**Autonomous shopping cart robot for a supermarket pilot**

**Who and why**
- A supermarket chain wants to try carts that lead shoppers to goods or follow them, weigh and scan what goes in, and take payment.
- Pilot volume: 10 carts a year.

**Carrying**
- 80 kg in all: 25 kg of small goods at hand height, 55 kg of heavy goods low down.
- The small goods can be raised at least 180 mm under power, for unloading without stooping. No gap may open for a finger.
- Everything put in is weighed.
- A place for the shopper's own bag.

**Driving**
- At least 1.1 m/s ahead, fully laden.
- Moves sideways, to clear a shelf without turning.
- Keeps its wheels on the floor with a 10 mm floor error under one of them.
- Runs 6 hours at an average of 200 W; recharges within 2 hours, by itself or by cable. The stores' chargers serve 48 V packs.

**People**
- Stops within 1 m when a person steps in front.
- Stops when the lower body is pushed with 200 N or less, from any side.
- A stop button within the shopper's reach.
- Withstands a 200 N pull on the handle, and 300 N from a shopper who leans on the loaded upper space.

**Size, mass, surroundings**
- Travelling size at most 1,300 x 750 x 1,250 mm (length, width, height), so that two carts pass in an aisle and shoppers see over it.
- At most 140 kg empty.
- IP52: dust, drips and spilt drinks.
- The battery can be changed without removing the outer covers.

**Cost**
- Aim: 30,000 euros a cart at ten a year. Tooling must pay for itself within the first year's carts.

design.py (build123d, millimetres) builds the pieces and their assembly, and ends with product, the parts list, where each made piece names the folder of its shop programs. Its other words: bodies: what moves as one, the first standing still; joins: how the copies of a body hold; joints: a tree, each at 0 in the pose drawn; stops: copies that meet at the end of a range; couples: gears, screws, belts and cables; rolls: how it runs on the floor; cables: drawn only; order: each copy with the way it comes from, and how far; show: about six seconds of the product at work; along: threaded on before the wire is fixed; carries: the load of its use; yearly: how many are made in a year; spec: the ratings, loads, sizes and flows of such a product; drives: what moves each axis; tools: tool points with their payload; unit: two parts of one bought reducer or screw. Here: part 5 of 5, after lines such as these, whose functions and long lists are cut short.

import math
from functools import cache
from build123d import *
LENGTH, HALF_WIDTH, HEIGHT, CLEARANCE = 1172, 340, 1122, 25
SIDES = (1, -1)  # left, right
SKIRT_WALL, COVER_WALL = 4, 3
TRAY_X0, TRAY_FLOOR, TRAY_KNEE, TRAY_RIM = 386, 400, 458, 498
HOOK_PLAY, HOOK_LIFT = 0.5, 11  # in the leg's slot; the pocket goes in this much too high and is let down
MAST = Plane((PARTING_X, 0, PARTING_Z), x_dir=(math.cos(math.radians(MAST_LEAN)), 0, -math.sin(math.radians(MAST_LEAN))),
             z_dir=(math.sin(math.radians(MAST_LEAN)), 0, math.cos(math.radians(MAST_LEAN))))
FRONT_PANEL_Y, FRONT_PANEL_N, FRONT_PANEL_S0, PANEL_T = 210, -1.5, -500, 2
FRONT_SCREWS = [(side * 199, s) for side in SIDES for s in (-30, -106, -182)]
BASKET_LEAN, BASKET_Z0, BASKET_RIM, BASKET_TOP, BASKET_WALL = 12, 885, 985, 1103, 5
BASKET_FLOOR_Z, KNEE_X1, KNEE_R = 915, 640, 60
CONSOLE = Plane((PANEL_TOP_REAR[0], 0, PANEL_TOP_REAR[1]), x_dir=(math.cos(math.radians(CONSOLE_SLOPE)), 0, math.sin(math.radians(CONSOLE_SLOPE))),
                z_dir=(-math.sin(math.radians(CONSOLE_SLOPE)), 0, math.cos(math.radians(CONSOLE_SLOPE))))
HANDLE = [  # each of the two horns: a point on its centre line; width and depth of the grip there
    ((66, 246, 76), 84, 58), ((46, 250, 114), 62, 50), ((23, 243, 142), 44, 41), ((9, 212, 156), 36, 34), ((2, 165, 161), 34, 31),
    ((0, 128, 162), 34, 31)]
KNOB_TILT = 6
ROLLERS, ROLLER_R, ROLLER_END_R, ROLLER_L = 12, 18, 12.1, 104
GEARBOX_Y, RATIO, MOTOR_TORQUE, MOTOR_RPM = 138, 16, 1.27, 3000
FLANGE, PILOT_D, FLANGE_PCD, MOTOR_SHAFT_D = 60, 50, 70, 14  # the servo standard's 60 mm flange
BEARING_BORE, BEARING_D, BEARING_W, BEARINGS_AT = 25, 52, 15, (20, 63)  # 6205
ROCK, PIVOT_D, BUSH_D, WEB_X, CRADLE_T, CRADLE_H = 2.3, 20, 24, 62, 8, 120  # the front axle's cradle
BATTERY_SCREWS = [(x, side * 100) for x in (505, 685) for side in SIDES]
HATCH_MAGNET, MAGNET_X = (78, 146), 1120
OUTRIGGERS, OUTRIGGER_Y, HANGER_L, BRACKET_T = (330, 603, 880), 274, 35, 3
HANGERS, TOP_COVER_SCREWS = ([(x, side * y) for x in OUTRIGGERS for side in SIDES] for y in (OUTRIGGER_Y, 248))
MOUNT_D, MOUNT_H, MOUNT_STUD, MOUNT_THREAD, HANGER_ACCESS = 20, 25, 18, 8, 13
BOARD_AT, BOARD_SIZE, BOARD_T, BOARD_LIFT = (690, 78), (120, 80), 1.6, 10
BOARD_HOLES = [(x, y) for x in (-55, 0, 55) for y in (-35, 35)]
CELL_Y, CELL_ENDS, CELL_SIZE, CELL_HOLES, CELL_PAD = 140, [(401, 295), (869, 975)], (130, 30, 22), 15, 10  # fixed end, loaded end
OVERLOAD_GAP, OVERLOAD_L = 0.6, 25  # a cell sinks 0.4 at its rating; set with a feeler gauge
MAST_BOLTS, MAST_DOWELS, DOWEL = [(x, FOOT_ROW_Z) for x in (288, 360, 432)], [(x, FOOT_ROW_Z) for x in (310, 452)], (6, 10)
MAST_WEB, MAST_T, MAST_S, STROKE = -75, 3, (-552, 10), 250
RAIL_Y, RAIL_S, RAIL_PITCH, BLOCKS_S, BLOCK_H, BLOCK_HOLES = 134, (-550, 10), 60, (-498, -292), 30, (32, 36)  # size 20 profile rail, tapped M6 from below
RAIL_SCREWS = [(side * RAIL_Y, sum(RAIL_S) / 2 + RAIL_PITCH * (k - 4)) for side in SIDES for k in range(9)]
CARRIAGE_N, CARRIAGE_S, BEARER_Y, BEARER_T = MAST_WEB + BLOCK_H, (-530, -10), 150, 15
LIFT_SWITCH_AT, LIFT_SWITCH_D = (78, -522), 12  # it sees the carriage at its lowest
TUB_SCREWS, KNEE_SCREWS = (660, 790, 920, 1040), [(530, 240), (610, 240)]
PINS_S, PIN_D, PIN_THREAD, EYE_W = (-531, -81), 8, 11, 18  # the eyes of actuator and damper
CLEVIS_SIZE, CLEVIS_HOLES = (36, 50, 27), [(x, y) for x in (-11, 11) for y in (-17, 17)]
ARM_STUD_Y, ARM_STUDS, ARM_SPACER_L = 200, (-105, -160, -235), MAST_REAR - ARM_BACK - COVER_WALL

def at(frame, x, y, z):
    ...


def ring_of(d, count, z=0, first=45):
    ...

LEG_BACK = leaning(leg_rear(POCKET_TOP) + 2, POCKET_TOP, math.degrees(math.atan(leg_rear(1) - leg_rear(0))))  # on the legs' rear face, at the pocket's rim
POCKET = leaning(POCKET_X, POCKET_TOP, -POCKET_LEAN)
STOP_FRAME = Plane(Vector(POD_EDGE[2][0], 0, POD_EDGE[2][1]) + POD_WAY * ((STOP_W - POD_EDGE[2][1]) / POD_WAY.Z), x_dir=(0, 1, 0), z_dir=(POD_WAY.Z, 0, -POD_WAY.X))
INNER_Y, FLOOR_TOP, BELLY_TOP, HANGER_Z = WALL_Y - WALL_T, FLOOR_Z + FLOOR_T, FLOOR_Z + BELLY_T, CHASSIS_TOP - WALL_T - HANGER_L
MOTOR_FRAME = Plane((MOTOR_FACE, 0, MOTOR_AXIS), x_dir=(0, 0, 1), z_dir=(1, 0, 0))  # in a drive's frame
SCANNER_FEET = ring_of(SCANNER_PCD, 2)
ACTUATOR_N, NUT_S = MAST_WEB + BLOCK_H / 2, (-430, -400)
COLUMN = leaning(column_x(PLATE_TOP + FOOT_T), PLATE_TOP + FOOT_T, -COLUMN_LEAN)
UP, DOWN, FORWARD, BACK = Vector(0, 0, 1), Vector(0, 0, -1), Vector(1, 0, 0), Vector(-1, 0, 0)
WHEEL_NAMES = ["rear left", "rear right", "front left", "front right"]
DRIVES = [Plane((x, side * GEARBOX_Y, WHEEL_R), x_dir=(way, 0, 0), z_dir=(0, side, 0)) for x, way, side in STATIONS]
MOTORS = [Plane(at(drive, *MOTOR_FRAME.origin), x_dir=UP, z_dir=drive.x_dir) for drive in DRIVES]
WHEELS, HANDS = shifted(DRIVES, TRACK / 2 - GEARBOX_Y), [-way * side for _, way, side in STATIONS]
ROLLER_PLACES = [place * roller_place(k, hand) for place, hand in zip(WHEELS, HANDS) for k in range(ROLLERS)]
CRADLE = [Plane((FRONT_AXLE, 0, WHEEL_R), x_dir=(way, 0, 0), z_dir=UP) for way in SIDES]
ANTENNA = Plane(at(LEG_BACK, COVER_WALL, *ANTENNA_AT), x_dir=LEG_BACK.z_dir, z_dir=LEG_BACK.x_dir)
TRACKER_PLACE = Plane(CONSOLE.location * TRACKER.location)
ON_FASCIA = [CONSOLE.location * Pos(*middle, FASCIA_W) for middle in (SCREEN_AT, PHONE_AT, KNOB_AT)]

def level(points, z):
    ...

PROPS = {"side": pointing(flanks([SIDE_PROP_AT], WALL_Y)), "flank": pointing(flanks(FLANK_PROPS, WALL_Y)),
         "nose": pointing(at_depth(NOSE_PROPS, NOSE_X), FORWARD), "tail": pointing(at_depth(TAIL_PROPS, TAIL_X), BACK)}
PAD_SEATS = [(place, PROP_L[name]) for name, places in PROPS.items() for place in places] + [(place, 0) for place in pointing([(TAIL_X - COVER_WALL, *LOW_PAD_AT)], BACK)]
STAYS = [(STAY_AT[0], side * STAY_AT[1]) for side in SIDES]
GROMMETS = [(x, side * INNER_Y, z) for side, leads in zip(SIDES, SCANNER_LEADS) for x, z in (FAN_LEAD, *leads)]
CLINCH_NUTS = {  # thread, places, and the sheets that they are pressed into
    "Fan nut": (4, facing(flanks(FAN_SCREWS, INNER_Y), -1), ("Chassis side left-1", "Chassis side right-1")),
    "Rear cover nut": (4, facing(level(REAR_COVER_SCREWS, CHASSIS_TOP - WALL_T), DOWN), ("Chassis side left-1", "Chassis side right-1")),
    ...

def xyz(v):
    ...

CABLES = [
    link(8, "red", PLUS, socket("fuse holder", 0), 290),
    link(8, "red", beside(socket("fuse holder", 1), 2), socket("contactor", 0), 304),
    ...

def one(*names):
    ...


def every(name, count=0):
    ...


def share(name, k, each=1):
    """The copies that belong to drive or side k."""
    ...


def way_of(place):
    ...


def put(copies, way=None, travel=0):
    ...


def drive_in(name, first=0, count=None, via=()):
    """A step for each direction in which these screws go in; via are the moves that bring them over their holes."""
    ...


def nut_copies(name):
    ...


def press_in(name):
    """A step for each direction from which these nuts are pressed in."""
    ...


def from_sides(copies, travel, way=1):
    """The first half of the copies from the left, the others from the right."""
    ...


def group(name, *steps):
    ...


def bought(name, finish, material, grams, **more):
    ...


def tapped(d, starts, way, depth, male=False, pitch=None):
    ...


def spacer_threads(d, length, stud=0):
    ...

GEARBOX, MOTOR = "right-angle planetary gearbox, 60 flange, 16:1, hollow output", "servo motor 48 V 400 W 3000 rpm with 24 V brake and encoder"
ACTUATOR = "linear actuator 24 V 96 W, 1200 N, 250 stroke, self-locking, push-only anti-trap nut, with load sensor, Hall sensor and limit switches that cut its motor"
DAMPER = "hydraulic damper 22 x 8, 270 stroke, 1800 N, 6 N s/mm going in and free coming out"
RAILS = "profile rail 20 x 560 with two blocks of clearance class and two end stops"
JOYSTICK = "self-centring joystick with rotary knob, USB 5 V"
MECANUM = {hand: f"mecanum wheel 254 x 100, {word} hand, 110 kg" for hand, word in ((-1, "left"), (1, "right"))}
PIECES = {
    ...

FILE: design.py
    "Overload screw": {"bought": f"ISO4026 M6x{OVERLOAD_L}"}, "Overload nut": {"bought": "ISO4032 M6"},
    "Clevis pin": bought("shoulder screw ISO 7379, 8 x 50, M6", "blackened steel", "steel", 27, threads=tapped(6, [(0, 0, CLEVIS_SIZE[1])], UP, PIN_THREAD, True)),
    "Shim": bought("shim ring DIN 988, 20 x 28 x 1", "steel", "steel", 2),
    "Cable clip": bought("self-adhesive cable clip", "black plastic", "PA6", 3),
    "Buffer": bought("rubber buffer 20 x 15 with M6 x 8 stud", "black rubber", "rubber", 10, threads=tapped(6, [(0, 0, 0)], UP, 8, True)),
    "Rubber mount": bought("rubber mount 20 x 25, 40 Shore A, with M6 x 18 stud and M6 thread", "black rubber", "rubber NR", 20,
                           threads=tapped(6, [(0, 0, 0)], UP, MOUNT_THREAD) + tapped(6, [(0, 0, MOUNT_H)], UP, MOUNT_STUD, True)),
    "Contact pad": bought("safety contact pad 24 x 10, closes at 20 N, 24 V, with monitoring resistor", "black rubber", "rubber NBR", 8),
    "Dust strip": bought("self-adhesive foam strip 10 x 50, cut to length", "black rubber", "foam", 15),
    "Bush": bought("flanged bronze bush 20 x 24 x 8", "bronze", "sintered bronze", 16),
    "Locknut": bought("self-locking bearing nut KMK 5, M25 x 1.5", "steel", "steel", 35, threads=tapped(BEARING_BORE, [(0, 0, 0)], DOWN, 10, pitch=1.5)),
    "Circlip": bought("circlip DIN 472, 52 x 2", "blackened steel", "spring steel", 8, flexible=True),
    "Shaft seal": bought("lip seal 32 x 52 x 7, NBR", "black rubber", "rubber NBR", 15),
    "Drive key": bought("parallel key DIN 6885 A 5 x 5 x 20", "steel", "steel", 4),
    "Wheel key": bought("parallel key DIN 6885 A 8 x 7 x 20", "steel", "steel", 8),
    "End washer": bought("shaft end washer 8.4 x 36 x 4", "zinc steel", "steel", 30),
    "Gearbox case": bought(GEARBOX, "aluminium", "aluminium", 1200, threads=tapped(5, ring_of(FLANGE_PCD, 4), DOWN, 14)
                           + tapped(4, [at(MOTOR_FRAME, *p) for p in ring_of(FLANGE_PCD, 4)], BACK, 12)),
    "Gearbox output": bought(GEARBOX, "steel", "steel", 320), "Gearbox input": bought(GEARBOX, "steel", "steel", 170),
    "Motor stator": bought(MOTOR, "black paint", "aluminium", 950), "Motor rotor": bought(MOTOR, "steel", "steel", 400),
    "Motor brake": bought(MOTOR, "black paint", "steel", 380), "Motor encoder": bought(MOTOR, "black plastic", "plastic", 70),
    "Wheel left hand": bought(MECANUM[-1], "aluminium", "aluminium", 1900), "Roller left hand": bought(MECANUM[-1], "dark grey rubber", "TPU", 115),
    "Wheel right hand": bought(MECANUM[1], "aluminium", "aluminium", 1900), "Roller right hand": bought(MECANUM[1], "dark grey rubber", "TPU", 115),
    "Battery": bought("LiFePO4 battery 48 V 30 Ah, 60 A, with protection board, thermistor and shrouded sockets", "#20304a paint", "aluminium", 16000,
                      threads=tapped(6, level(BATTERY_SCREWS, BELLY_TOP), UP, 14)),
    "Servo drive": bought("servo drive 48 V, 10 A, 30 A peak, CANopen, with brake output, encoder output and safe torque off", "black paint", "aluminium", 330),
    "Computer": bought("fanless computer 12 V 35 W with USB, Ethernet and CAN", "dark grey paint", "aluminium", 1100),
    "Router": bought("Wi-Fi and 4G router 12 V 5 W with two SMA sockets", "aluminium", "aluminium", 130),
    "Antenna": bought("self-adhesive Wi-Fi and 4G antenna, needs no ground plane, with two 50 ohm leads and SMA plugs", "black plastic", "plastic", 20),
    "Converter 24 V": bought("DC-DC converter 48 V to 24 V, 10 A, fused", "aluminium", "aluminium", 380),
    "Converter 12 V": bought("DC-DC converter 48 V to 12 V, 8 A, fused", "aluminium", "aluminium", 260),
    "Safety relay": bought("programmable two-channel safety relay 24 V with speed monitor, field switching and timed outputs", "yellow plastic", "plastic", 300),
    "Bus block": bought("two-pole distribution block 80 A with four 20 A fuses", "grey plastic", "plastic", 120),
    "Pad block": bought("junction block 24 V that chains up to eleven contact pads", "yellow plastic", "plastic", 45),
    "Lift driver": bought("DC motor driver 24 V with soft start, 5 A current limit, brake clamp and current output", "aluminium", "aluminium", 110),
    "Contactor": bought("contactor 48 V 100 A, 24 V coil, with mirror contact", "black plastic", "plastic", 350),
    "Fuse holder": bought("fuse holder with 60 A 58 V fuse", "black plastic", "plastic", 60),
    "Key fuse": bought("fuse holder with 10 A 58 V fuse", "black plastic", "plastic", 25),
    "Charge fuse": bought("fuse holder with 30 A 80 V fuse", "black plastic", "plastic", 30),
    "Charge relay": bought("relay 60 V 40 A with auxiliary contact, 24 V coil", "black plastic", "plastic", 70),
    "Precharge unit": bought("precharge relay 60 V with fuse and 22 ohm 25 W resistor, 24 V coil", "aluminium", "aluminium", 60),
    "Release unit": bought("buffer battery module 24 V 1.2 Ah with charger, fuse, thermistor and four diode outputs", "grey plastic", "plastic", 480),
    "Release switch": bought("two-pole key switch 24 V 5 A", "zinc steel", "zinc", 55),
    "Docking contacts": bought("charging collector 60 V 30 A with two plated contacts and a pilot contact", "black plastic", "plastic", 260),
    "Lift switch": bought("inductive safety switch M12, 24 V", "chrome", "brass", 30, threads=tapped(LIFT_SWITCH_D, [(0, 0, 0)], DOWN, 20, True, 1)),
    "Lift switch nut": bought("sensor nut M12 x 1", "chrome", "brass", 4, threads=tapped(LIFT_SWITCH_D, [(0, 0, 0)], UP, 4, pitch=1)),
    "Inertial unit": bought("inertial sensor, USB 5 V", "red paint", "aluminium", 25),
    "Weighing unit": bought("four-channel 24-bit load cell converter, USB 5 V", "grey plastic", "plastic", 80),
    "Fan": bought("fan 60 x 15 with finger guard and filter mat, 24 V 2 W", "black plastic", "plastic", 35),
    "Grommet": bought("grommet 7 x 12", "black rubber", "rubber", 1),
    "Depth camera": bought("depth camera with microphones, USB 5 V 2.5 W", "black plastic", "plastic", 260),
    "Laser scanner": bought("safety laser scanner 24 V 6 W, 80 x 80 x 95, PL d, 270 degrees, with switched fields", "black plastic", "aluminium", 800,
                            threads=tapped(5, SCANNER_FEET, UP, 8)),
    "Charging socket": bought("shrouded charging socket 60 V 25 A with pilot contact", "black plastic", "plastic", 45),
    "Key switch": bought("key switch 48 V 10 A", "zinc steel", "zinc", 60),
    "Board spacer": bought("hex spacer M3 x 10 with stud", "brass", "brass", 2, threads=spacer_threads(3, BOARD_LIFT, 5)),
    "Hanger": bought("hex spacer M6 x 35, tapped through", "zinc steel", "steel", 17, threads=tapped(6, [(0, 0, 0)], UP, HANGER_L)),
    "Arm spacer": bought("hex spacer M4 x 25 with stud", "zinc steel", "steel", 8, threads=spacer_threads(4, ARM_SPACER_L, 6)),
    "Load cell": bought("single-point load cell 50 kg", "aluminium", "aluminium", 180, threads=tapped(
        6, [(i * abs(CELL_ENDS[0][0] - CELL_ENDS[0][1]) / 2, j * CELL_HOLES / 2, 0) for i in SIDES for j in SIDES], UP, CELL_SIZE[2])),
    "Rail": bought(RAILS, "steel", "steel", 1275, threads=tapped(6, [(0, 0, s) for y, s in RAIL_SCREWS if y > 0], FORWARD, 10)),
    "Rail block": bought(RAILS, "steel", "steel", 300, threads=tapped(5, [(BLOCK_H, i * BLOCK_HOLES[0] / 2, j * BLOCK_HOLES[1] / 2) for i in SIDES for j in SIDES], BACK, 6)),
    "Actuator body": bought(ACTUATOR, "aluminium", "aluminium", 1500), "Actuator rod": bought(ACTUATOR, "stainless steel", "stainless steel", 400),
    "Damper body": bought(DAMPER, "black paint", "steel", 330), "Damper rod": bought(DAMPER, "chrome", "steel", 170),
    "Weld nut": bought("hexagon weld nut DIN 929 M8", "steel", "mild steel", 6, threads=tapped(8, [(0, 0, 0)], UP, 6.5)),
    "Hole plug": bought("snap-in hole plug 18", "black plastic", "PA6", 1, flexible=True),
    "Tracking camera": bought("person-tracking camera, 100 x 70 degrees, USB 5 V 2 W", "black plastic", "plastic", 90),
    "Barcode reader": bought("barcode reader, USB 5 V", "black plastic", "plastic", 90),
    "Card reader": bought("contactless card reader, USB 5 V", "black plastic", "plastic", 90),
    "Console hub": bought("USB hub with audio amplifier, 12 V", "grey plastic", "plastic", 90),
    "Speaker": bought("speaker 4 ohm 5 W", "black plastic", "plastic", 70),
    "Microphone": bought("microphone module", "black plastic", "plastic", 8),
    "Touchscreen": bought("10 inch touch panel 12 V 10 W", "#0c1420 plastic", "glass", 620),
    "Phone charger": bought("wireless phone charger 12 V 10 W", "dark grey plastic", "plastic", 90),
    "Joystick base": bought(JOYSTICK, "chrome", "plastic", 90), "Joystick knob": bought(JOYSTICK, "black plastic", "plastic", 30),
    "Stop button": bought("stop button 22 mm, two break contacts, 24 V", "red plastic", "plastic", 45, threads=tapped(22, [(0, 0, 0)], DOWN, 14, True, 1.5)),
    "Rear stop button": bought("stop button 22 mm with 40 mm mushroom head, two break contacts, 24 V", "red plastic", "plastic", 60,
                               threads=tapped(22, [(0, 0, 0)], DOWN, 14, True, 1.5)),

    "Stop button nut": bought("panel nut M22 x 1.5", "black plastic", "plastic", 3, threads=tapped(22, [(0, 0, 0)], UP, 5, pitch=1.5))}


def wheel_copies(k):
    """The wheel of drive k and its rollers."""
    word, n = "left hand" if HANDS[k] < 0 else "right hand", HANDS[:k].count(HANDS[k])
    return share(f"Wheel {word}", n) + share(f"Roller {word}", n, ROLLERS)


def tread(k):
    """Its rollers, from the floor up."""
    heights = [place.position.Z for place in ROLLER_PLACES[k * ROLLERS:]]
    return [copy for _, copy in sorted(zip(heights, wheel_copies(k)[1:]))]


def of_drive(k, *names):
    each = {"Inner ring": 2, "Outer ring": 2, "Gearbox screw": 4, "Motor screw": 4}
    return [copy for name in names for copy in share(name, k, each.get(name, 1))]


def hub_steps(k):
    out, inner, outer = DRIVES[k].z_dir, of_drive(k, "Inner ring"), of_drive(k, "Outer ring")
    shaft = group(f"shaft {k + 1}", put(of_drive(k, "Hub shaft")), put([inner[1], outer[1]], -out, 110), put(of_drive(k, "Inner spacer", "Outer spacer"), -out, 95),
                  put([inner[0], outer[0]], -out, 70), put(of_drive(k, "Locknut"), -out, 55), put(of_drive(k, "Drive key"), DRIVES[k].x_dir, 25))
    return [shaft, group(f"hub {k + 1}", put(of_drive(k, "Hub housing")), put(f"@shaft {k + 1}", out, 120), put(of_drive(k, "Circlip"), out, 45),
                         put(of_drive(k, "Shaft seal"), out, 40), put(of_drive(k, "Wheel key"), DRIVES[k].x_dir, 25))]


def drive_steps(k):
    """Hub and gearbox of one drive; the gearbox comes on from the middle of the cart."""
    out, housing_screws = DRIVES[k].z_dir, ("Rear housing screw", "Front housing screw")[k // 2]
    gearbox = of_drive(k, "Gearbox case", "Gearbox output", "Gearbox input")
    way_in = [out * -34, *[BACK * 30] * (k < 2), UP * 240]
    return [put(f"@hub {k + 1}", out, 45), *drive_in(housing_screws, 4 * (k % 2), 4, way_in), {"put": gearbox, "path": [*map(xyz, way_in)]},
            *drive_in("Gearbox screw", 4 * k, 4)]


MOTOR_PIECES = ("Motor stator", "Motor rotor", "Motor brake", "Motor encoder")
FRONT, RISE, SQUARE, LEFT, RIGHT = MAST.x_dir, MAST.z_dir, CONSOLE.z_dir, Vector(0, 1, 0), Vector(0, -1, 0)
RACK_UNITS = every("Servo drive", 4) + every("Charge relay", 2) + one(
    "Computer", "Router", "Converter 24 V", "Converter 12 V", "Safety relay", "Bus block", "Contactor", "Fuse holder", "Key fuse", "Precharge unit", "Charge fuse",
    "Release unit", "Inertial unit", "Lift driver", "Pad block")
PROP_COPIES = [copy for name, places in PROPS.items() for copy in every(f"{name.title()} prop", len(places))]
PADS, MOUNTS = every("Contact pad", len(PAD_SEATS)), every("Rubber mount", len(HANGERS + STAYS))
STANDOFFS, DOWELS = every("Standoff", len(FRONT_SCREWS)), every("Mast dowel", 2 * len(MAST_DOWELS))
BODIES = {
    "frame": one("Chassis floor"),
    "front axle": every("Cradle web", 2) + every("Cradle cheek", 2) + every("Bush", 2) + every("Shim", 2) + every("Axle flap", 2) + every("Front housing screw")
    + [copy for k in (2, 3) for copy in of_drive(
        k, "Hub housing", "Outer ring", "Outer spacer", "Circlip", "Shaft seal", "Gearbox case", "Gearbox screw", "Motor stator", "Motor brake", "Motor encoder", "Motor screw")],
    **{f"{name} wheel": wheel_copies(k)[:1] + of_drive(k, "Hub shaft", "Inner ring", "Inner spacer", "Locknut", "Drive key", "Wheel key", "Gearbox output", "End washer", "Wheel screw")
       for k, name in enumerate(WHEEL_NAMES)},
    **{f"{name} rotor": of_drive(k, "Motor rotor", "Gearbox input") for k, name in enumerate(WHEEL_NAMES)},
    **{f"{name} roller {n + 1}": [copy] for k, name in enumerate(WHEEL_NAMES) for n, copy in enumerate(wheel_copies(k)[1:])},
    "basket": one("Carriage", "Actuator rod", "Damper rod", "Front panel", "Hole plug", "Basket tub", "Basket floor", "Knee left", "Knee right", "Sleeve left", "Sleeve right", "Shield",
                  "Basket wall", "Cross bar", "Rim block left", "Rim block right") + every("Side block", 2)
    + [f"{name}-{n}" for name in ("Clevis", "Clevis pin", "Pin nut") for n in (2, 4)] + STANDOFFS + every("Rail block", 4) + every("Bearer", 2)
    + [copy for name in ("Upper clevis", "Block", "Bearer", "Front panel", "Tub", "Basket floor", "Knee") for copy in every(f"{name} screw")],
    "knob": one("Joystick knob"),
    "hatch": one("Hatch") + share("Magnet", 1, 2)}


def hinge(name, on, place, **more):
    frame = place if isinstance(place, Plane) else Plane(place)
    return {"name": name, "type": "hinge", "on": on, "moves": name, "at": xyz(frame.origin), "axis": xyz(frame.z_dir), **more}


CARRIERS = ["frame", "frame", "front axle", "front axle"]
JOINTS = [
    hinge("front axle", "frame", Plane(CRADLE[0].origin, z_dir=FORWARD), range=[-ROCK, ROCK], holds_by="load"),
    *[hinge(f"{name} wheel", CARRIERS[k], Plane(WHEELS[k].position, z_dir=LEFT)) for k, name in enumerate(WHEEL_NAMES)],
    *[hinge(f"{name} rotor", CARRIERS[k], MOTORS[k]) for k, name in enumerate(WHEEL_NAMES)],
    *[hinge(f"{name} roller {n + 1}", f"{name} wheel", ROLLER_PLACES[k * ROLLERS + n]) for k, name in enumerate(WHEEL_NAMES) for n in range(ROLLERS)],
    {"name": "lift", "type": "slide", "on": "frame", "moves": "basket", "at": xyz(at(MAST, ACTUATOR_N, 0, PINS_S[1])), "axis": xyz(RISE), "range": [0, STROKE]},
    {**hinge("knob", "frame", ON_FASCIA[2]), "type": "ball", "range": {"tilt": [-KNOB_TILT, KNOB_TILT], "lean": [-KNOB_TILT, KNOB_TILT], "turn": [-180, 180]}, "holds_by": "hand"},
    {"name": "hatch", "type": "slide", "on": "frame", "moves": "hatch", "at": [MAGNET_X, 0, HATCH_MAGNET[1]], "axis": xyz(FORWARD), "range": [0, 70], "loose": True}]
SIDE_WALLS = one("Chassis side left", "Chassis side right")
JOINS = {
    "weld": [(a, b) for a in SIDE_WALLS for b in every("Chassis floor", 2) + every("Bulkhead", 3) + one("Nose plate", "Tail plate") + every("Ledge", 2)]
    + [pair for name in ("Scanner shelf", "Stay") for pair in zip(every(name, 2), SIDE_WALLS)]
    + [(f"{name}-{n}", f"Bulkhead-{n}") for name in ("Chassis floor", "Ledge") for n in (1, 2)] + [("Chassis floor-2", "Bulkhead-3")]
    + [(a, b) for a in every("Cradle web", 2) for b in every("Cradle cheek", 2)]
    + [(f"Column tube-{n}", f"Column {end}-{n}") for n in (1, 2) for end in ("foot", "cap")] + [(copy, "Scale frame-1") for copy in every("Weld nut", 2 * len(MAST_BOLTS))],
    "press": [*zip(every("Bush", 2), every("Cradle web", 2))] + [(copy, "Carriage-1") for copy in STANDOFFS] + [(copy, "Scale frame-1") for copy in DOWELS]
    + [(copy, f"Cover block-{k + 1}") for k in (0, 1) for copy in share("Cover insert", k, 2)]
    + [(copy, f"Hub shaft-{k + 1}") for k in range(4) for copy in of_drive(k, "Inner ring")]
    + [tuple(of_drive(k, "Shaft seal", "Hub housing")) for k in range(4)]
    + [(copy, sheets[k * len(sheets) // len(places)]) for name, (_, places, sheets) in CLINCH_NUTS.items() for k, copy in enumerate(nut_copies(name))],
    "snap": [tuple(of_drive(k, "Circlip", "Hub housing")) for k in range(4)] + [tuple(one("Hole plug", "Front panel"))]
    + [(copy, wall) for k, wall in enumerate(SIDE_WALLS) for copy in share("Grommet", k, len(GROMMETS) // 2)],
    "glue": [tuple(one(*pair)) for pair in (
        ("Deck guard", "Cargo tray"), ("Basket wall", "Basket tub"), ("Nose window", "Top cover"), ("Rear window", "Rear cover"), ("Nose oval", "Upper shell"),
        ("Console left", "Console right"), ("Fascia", "Console left"), ("Fascia", "Console right"), ("Touchscreen", "Fascia"), ("Phone charger", "Fascia"),
        ("Joystick base", "Fascia"), ("Knob collar", "Fascia"), ("Kerb", "Upper plate"), ("Pocket floor", "Pocket"), ("Pocket rib", "Pocket"), ("Pocket floor", "Pocket rib"),
        ("Antenna", "Leg right"), ("Cover lip", "Back cover"))]
    + [tuple(one(name, f"Knee {side}")) for side in ("left", "right") for name in (f"Sleeve {side}", "Shield", "Basket wall")]
    + [(copy, f"Skirt {side}-1") for k, side in enumerate(("left", "right"))
       for copy in share("Skirt bracket", k, 3) + one(f"Stiffener {side}", f"Nose strap {side}", f"Tail strap {side}")]
    + [*zip(PADS, PROP_COPIES + one("Tail pan")), *zip(every("Axle flap", 2), every("Cradle cheek", 2)), *zip(every("Dust strip", 2), SIDE_WALLS)]
    + [(copy, "Basket tub-1") for copy in one("Rim block left", "Rim block right") + every("Side block", 2)] + [("Cross bar-1", copy) for copy in every("Bearer", 2)]
    + [(copy, f"Side panel {side}-1") for k, side in enumerate(("left", "right")) for copy in share("Foot boss", k, 2) + share("Lower boss", k) + share("Upper boss", k)]
    + [(copy, "Leg left-1") for copy in every("Cable clip", 2)]
    + [*zip(every("Magnet", 4), one("Nose strap left", "Nose strap right", "Hatch", "Hatch"))]}
ORDER = [
    put("Chassis side left-1"), put(every("Chassis floor", 2), RIGHT, 20), put("Chassis side right-1", RIGHT, 20), *press_in("Fan nut"), *press_in("Rear cover nut"),
    *press_in("Top cover nut"), *press_in("Dock nut"), put(every("Bulkhead", 3), UP, 260), put(every("Ledge", 2), DOWN, 20),
    put("Nose plate-1", FORWARD, 20), put("Tail plate-1", BACK, 20), *from_sides(every("Scanner shelf", 2), 60), *from_sides(every("Stay", 2), 150), put(every("Buffer", 4), DOWN, 12),
    *[step for k in range(4) for step in hub_steps(k)],
    group("front axle", put("Cradle web-1"), *from_sides(every("Cradle cheek", 2), 30), put("Cradle web-2", BACK, 30), put("Bush-1", FORWARD, 20), put("Bush-2", BACK, 20),
          *drive_steps(2), *drive_steps(3)),
    put("@front axle", LEFT, 560), put(every("Shim", 2), LEFT, 170), put("Pivot pin-1", FORWARD, 170), *drive_in("Pivot screw"), *drive_steps(0), *drive_steps(1),
    *[put(of_drive(k, *MOTOR_PIECES), MOTORS[k].z_dir, 270) for k in range(4)], *drive_in("Motor screw"),
    put(every("Post", 4), UP, 20), *drive_in("Lower post screw"),
    *from_sides(every("Fan", 2), 150), *drive_in("Fan screw"), *from_sides(every("Grommet", len(GROMMETS)), 150), *from_sides(every("Axle flap", 2), 150),
    *from_sides(every("Side prop", 2), 20), *from_sides(every("Flank prop", 4), 20), put(every("Nose prop", 2), FORWARD, 20), put(every("Tail prop", 2), BACK, 20),
    *drive_in("Prop screw"), put("Tail pan-1", BACK, 90), *drive_in("Tail pan screw"), *[put(copy, place.z_dir, 20) for copy, (place, _) in zip(PADS, PAD_SEATS)],
    *[put(wheel_copies(k), DRIVES[k].z_dir, 140) for k in range(4)], *[put(of_drive(k, "End washer"), DRIVES[k].z_dir, 40) for k in range(4)], *drive_in("Wheel screw"),
    put("Electronics tray-1", UP, 140), *drive_in("Rack screw"), put(RACK_UNITS, UP, 130), *drive_in("Unit screw"),
    put(every("Board spacer", len(BOARD_HOLES)), UP, 140), put("IO board-1", UP, 120), *drive_in("Board screw"),
    # The battery comes up from below while the cart is on its stand and still open above, where its plugs are reached
    group("battery", put("Belly plate-1"), put("Battery-1", UP, 20), *drive_in("Battery screw")), put("@battery", DOWN, 200), *drive_in("Belly screw"),
    put("Docking contacts-1", DOWN, 20), *drive_in("Dock screw"),
    put("Depth camera-1", FORWARD, 20), put("Depth camera-2", BACK, 20), *drive_in("Camera screw"),
    group("hatch box", put("Hatch box-1"), put(one("Charging socket", "Key switch", "Release switch"), FORWARD, 120), *drive_in("Socket screw")),
    put("@hatch box", FORWARD, 230), *drive_in("Hatch box screw"), *from_sides(every("Laser scanner", 2), 110), *drive_in("Scanner screw", via=[DOWN * 250]),
    put(every("Hanger", len(HANGERS)), DOWN, 20), *drive_in("Hanger screw"), put(MOUNTS, DOWN, MOUNT_STUD + 2), put(every("Stay nut", 2), UP, MOUNT_STUD),
    put(every("Dust strip", 2), UP, 50),
    group("rear cover", put("Rear cover-1"), put("Rear window-1", FORWARD, 120)), put("@rear cover", BACK, 80), *drive_in("Rear cover screw"),
    group("top cover", put("Top cover-1"), put("Nose window-1", FORWARD, 20)), put("@top cover", UP, 100), *drive_in("Top cover screw"),
    *[step for k, side in enumerate(("left", "right")) for step in (
        group(f"{side} skirt", put(f"Skirt {side}-1"), put(share("Skirt bracket", k, 3) + one(f"Stiffener {side}"), LEFT * -SIDES[k], 340),
              {"put": one(f"Nose strap {side}"), "path": [[-20, 0, 20], xyz(LEFT * -SIDES[k] * 120)]}, put(f"Tail strap {side}-1", UP, 300), put(f"Magnet-{k + 1}", FORWARD, 60)),
        put(f"@{side} skirt", LEFT * SIDES[k], 370))],
    *drive_in("Skirt screw", via=[DOWN * 210]), *drive_in("Seam screw", via=[DOWN * 160]),
    group("hatch", put("Hatch-1"), put(share("Magnet", 1, 2), BACK, 20)), put("@hatch", FORWARD, 70),
    group("upper body", put("Upper shell-1"), put("Nose oval-1", FORWARD, 20), *from_sides(every("Foot boss", 4), 20), *drive_in("Foot boss screw"),
          put("Upper plate-1", UP, 120), put("Kerb-1", UP, 120), put("Tail cap left-1", BACK, 110), put("Tail cap right-1", BACK, 110), *drive_in("Shell screw"),
          put(share("Cell pad", 0, 4), UP, 130), put(every("Load cell", 4), UP, 120), *drive_in("Lower cell screw"),
          put(every("Overload screw", 4), DOWN, OVERLOAD_L), put(every("Overload nut", 4), DOWN, 12),
          put("Weighing unit-1", UP, 130), *drive_in("Weighing unit screw")),
    put("@upper body", UP, 30), *drive_in("Upper post screw"), put(share("Cell pad", 1, 4), UP, 100),
    *[group(name.lower(), put(one(f"{name} body", f"{name} rod")), put(f"Clevis-{2 * k + 1}", -FRONT, 60), put(f"Clevis-{2 * k + 2}", FRONT, 40),
            put(share("Clevis pin", k, 2), RIGHT, 65), put(share("Pin nut", k, 2), LEFT, 15)) for k, name in enumerate(("Actuator", "Damper"))],
    group("carriage", put("Carriage-1"), put(STANDOFFS, -FRONT, 45), put(every("Bearer", 2), FRONT, 60), *drive_in("Bearer screw"),
          put("Cross bar-1", LEFT, 500)),
    group("apron", put("Apron-1"), *press_in("Apron nut")),
    # The left rail leads. The right one floats until the carriage, run from end to end, has drawn it parallel, and is then screwed from behind
    group("lift", put("Mast-1"), *press_in("Arm nut"), put("Lift switch-1", FRONT, 230), put("Lift switch nut-1", -FRONT, 25),
          *[put(share("Rail", k) + share("Rail block", k, 2), FRONT, 200) for k in (0, 1)], *drive_in("Rail screw", 0, len(RAIL_SCREWS) // 2),
          put("@actuator", FRONT, 230), put("@damper", FRONT, 230), *drive_in("Lower clevis screw"), put(every("Arm spacer", 6), -FRONT, 10),
          put("@carriage", FRONT, 180), *drive_in("Block screw"), *drive_in("Rail screw", len(RAIL_SCREWS) // 2), *drive_in("Upper clevis screw"),
          put("@apron", FRONT, 100), *drive_in("Apron screw"),
          put("Front panel-1", FRONT, 20), *drive_in("Front panel screw"), put("Hole plug-1", FRONT, 10)),
    group("scale frame", put("Scale frame-1"), *press_in("Tray nut"), *from_sides(every("Weld nut", 2 * len(MAST_BOLTS)), 10, -1), *from_sides(DOWELS, 12)),
    put("@scale frame", UP, 130), *drive_in("Upper cell screw"), put("@lift", UP, 130),
    {"put": every("Mast shim", 2), "path": [[200, 0, 0], [0, 0, 100]]}, *drive_in("Mast bolt"),
    put("Damping mat-1", RISE, 75), put("Deck plate-1", RISE, 75),
    {"put": one("Cargo tray"), "path": [[0, 0, 60], [800, 0, 0]]}, *drive_in("Tray screw", via=[UP * 100, FORWARD * 700]), put("Deck guard-1", FORWARD, 780),
    *[group(f"column {n}", put(f"Column foot-{n}"), put(f"Column tube-{n}", UP, 20), put(f"Column cap-{n}", SQUARE, 20)) for n in (1, 2)],
    put("@column 1", UP, 150), put("@column 2", UP, 150), *drive_in("Column screw"),
    put(one("Leg left", "Leg right"), COLUMN.z_dir, 540), put(every("Cable clip", 2), LEFT, 70), put("Rear stop button-1", LEFT, 60), put("Stop button nut-2", RIGHT, 70),
    {"put": one("Antenna"), "path": [xyz(ANTENNA.z_dir * 10), xyz(RIGHT * 70)]},
    *from_sides(one("Arm cover left", "Arm cover right"), 160), *drive_in("Arm cover screw"),
    group("basket back", put("Basket floor-1"), *from_sides(one("Knee left", "Knee right"), 100), *drive_in("Knee screw"),
          put(one("Sleeve left", "Sleeve right"), -RISE, 30), put("Shield-1", -FRONT, 20)),
    put("@basket back", RISE, 340), *drive_in("Basket floor screw"),
    *[group(f"cover block {k + 1}", put(f"Cover block-{k + 1}"), put(share("Cover insert", k, 2), -FRONT, 10)) for k in (0, 1)],
    *[{"put": [f"@cover block {k + 1}"], "path": [xyz(LEFT * -side * 5), xyz(FRONT * -300)]} for k, side in enumerate(SIDES)], *drive_in("Cover block screw"),
    group("back cover", put("Back cover-1"), put("Cover lip-1", FRONT, 30)),
    {"put": ["@back cover"], "path": [xyz(FRONT * -30), xyz(RISE * 720)]}, *drive_in("Back cover screw"),
    *from_sides([f"{end} boss-{n}" for n in (1, 2) for end in ("Lower", "Upper")], 70), *drive_in("Leg screw"),
    group("pocket", put("Pocket-1"), put("Pocket rib-1", POCKET.x_dir, 150), put("Pocket floor-1", POCKET.x_dir, 150)),
    {"put": ["@pocket"], "path": [xyz(POCKET.z_dir * HOOK_LIFT), xyz(LEG_BACK.x_dir * -170)]}, *drive_in("Pocket screw"), *from_sides(one("Side panel left", "Side panel right"), 60),
    group("tub", put("Basket tub-1"), put(one("Rim block left", "Rim block right") + every("Side block", 2), UP, 110)),
    put("@tub", FORWARD, 480), *drive_in("Tub screw"), put("Basket wall-1", FORWARD, 760),
    put("Console beam-1", SQUARE, 30), *drive_in("Beam screw"),
    put(one("Barcode reader", "Card reader", "Console hub", "Speaker", "Microphone"), SQUARE, 30), *drive_in("Console unit screw"),
    group("fascia", put("Fascia-1"), put(one("Touchscreen", "Phone charger"), -SQUARE, 20), put(one("Joystick base", "Joystick knob"), -SQUARE, 30),
          put("Knob collar-1", SQUARE, 30)),
    group("console", put("Console left-1"), put("Console right-1", RIGHT, 20), put("Stop button-1", way_of(CONSOLE.location * STOP_FRAME.location), 60),
          put("Stop button nut-1", -way_of(CONSOLE.location * STOP_FRAME.location), 32), put("Tracking camera-1", -TRACKER_PLACE.z_dir, 130),
          *drive_in("Tracker screw"), put("@fascia", SQUARE, 70)),
    put("@console", SQUARE, 100), *drive_in("Console screw", via=[SQUARE * -20, CONSOLE.x_dir * -250])]
WHEEL_SPEED = MOTOR_RPM * 6 / RATIO

product = {
    "name": "Autonomous shopping cart", "yearly": 10, "pieces": PIECES, "bodies": BODIES, "joints": JOINTS, "order": ORDER, "cables": CABLES,
    # The hatch sticks on its magnets and is pulled off by hand. Every screw in a metal thread also takes thread locker
    "joins": [[a, b, kind] for kind, pairs in JOINS.items() for a, b in pairs],
    "stops": [{"joint": "lift", "at": end, "between": one("Actuator rod", "Actuator body")} for end in (0, STROKE)]
    + [{"joint": "front axle", "at": side * ROCK, "between": ["Cradle web-1", f"Buffer-{n}"]} for side, n in zip(SIDES, (3, 4))],
    "couples": [{"follows": f"{name} rotor", "drive": f"{name} wheel", "ratio": RATIO, "between": of_drive(k, "Gearbox input", "Gearbox output"), "unit": True}
                for k, name in enumerate(WHEEL_NAMES)],
    "drives": [{"joint": f"{name} wheel", "by": of_drive(k, "Motor stator", "Motor rotor"), "rated": round(0.9 * MOTOR_TORQUE * RATIO), "peak": 40, "speed": WHEEL_SPEED, "brake": True}
               for k, name in enumerate(WHEEL_NAMES)]
    + [{"joint": "lift", "by": one("Actuator body", "Actuator rod"), "rated": 1200, "peak": 1500, "speed": 20, "brake": True}],
    "rolls": {"along": [1, 0, 0], "wheels": [[f"{name} wheel", *tread(k)] for k, name in enumerate(WHEEL_NAMES)]},
    "tools": [{"on": "Basket floor-1", "at": [800, 0, BASKET_FLOOR_Z + PANEL_T], "payload_kg": 25}, {"on": "Cargo tray-1", "at": [700, 0, TRAY_FLOOR + COVER_WALL], "payload_kg": 55}],
    "carries": [{"on": one("Basket floor"), "newtons": 245}, {"on": one("Cargo tray"), "newtons": 540}],
    "show": [{"move": {"roll": 600, "knob.tilt": KNOB_TILT, "knob.turn": 60}, "seconds": 2}, {"move": {"lift": STROKE}, "seconds": 1.5}, {"move": {"lift": 0}, "seconds": 1.5},
             {"move": {"roll": 0, "knob.tilt": 0, "knob.turn": 0}, "seconds": 2}],
    "spec": {"size": [LENGTH, 2 * HALF_WIDTH, HEIGHT], "grams": 140000, "volts": 48, "watts": 200, "run_hours": 6, "ip": 52,
             "loads": [{"on": "Console left-1", "newtons": 200, "way": [1, 0, 0], "at": xyz(at(CONSOLE, *HANDLE[3][0]))},
                       {"on": "Basket floor-1", "newtons": 300, "way": [0, 0, -1], "at": [TUB_SCREWS[-1], BEARER_Y, BASKET_FLOOR_Z + PANEL_T]},
                       {"on": "Basket wall-1", "newtons": 300, "way": [0, 0, -1], "at": [LENGTH - BASKET_WALL, 0, BASKET_TOP]}]}}
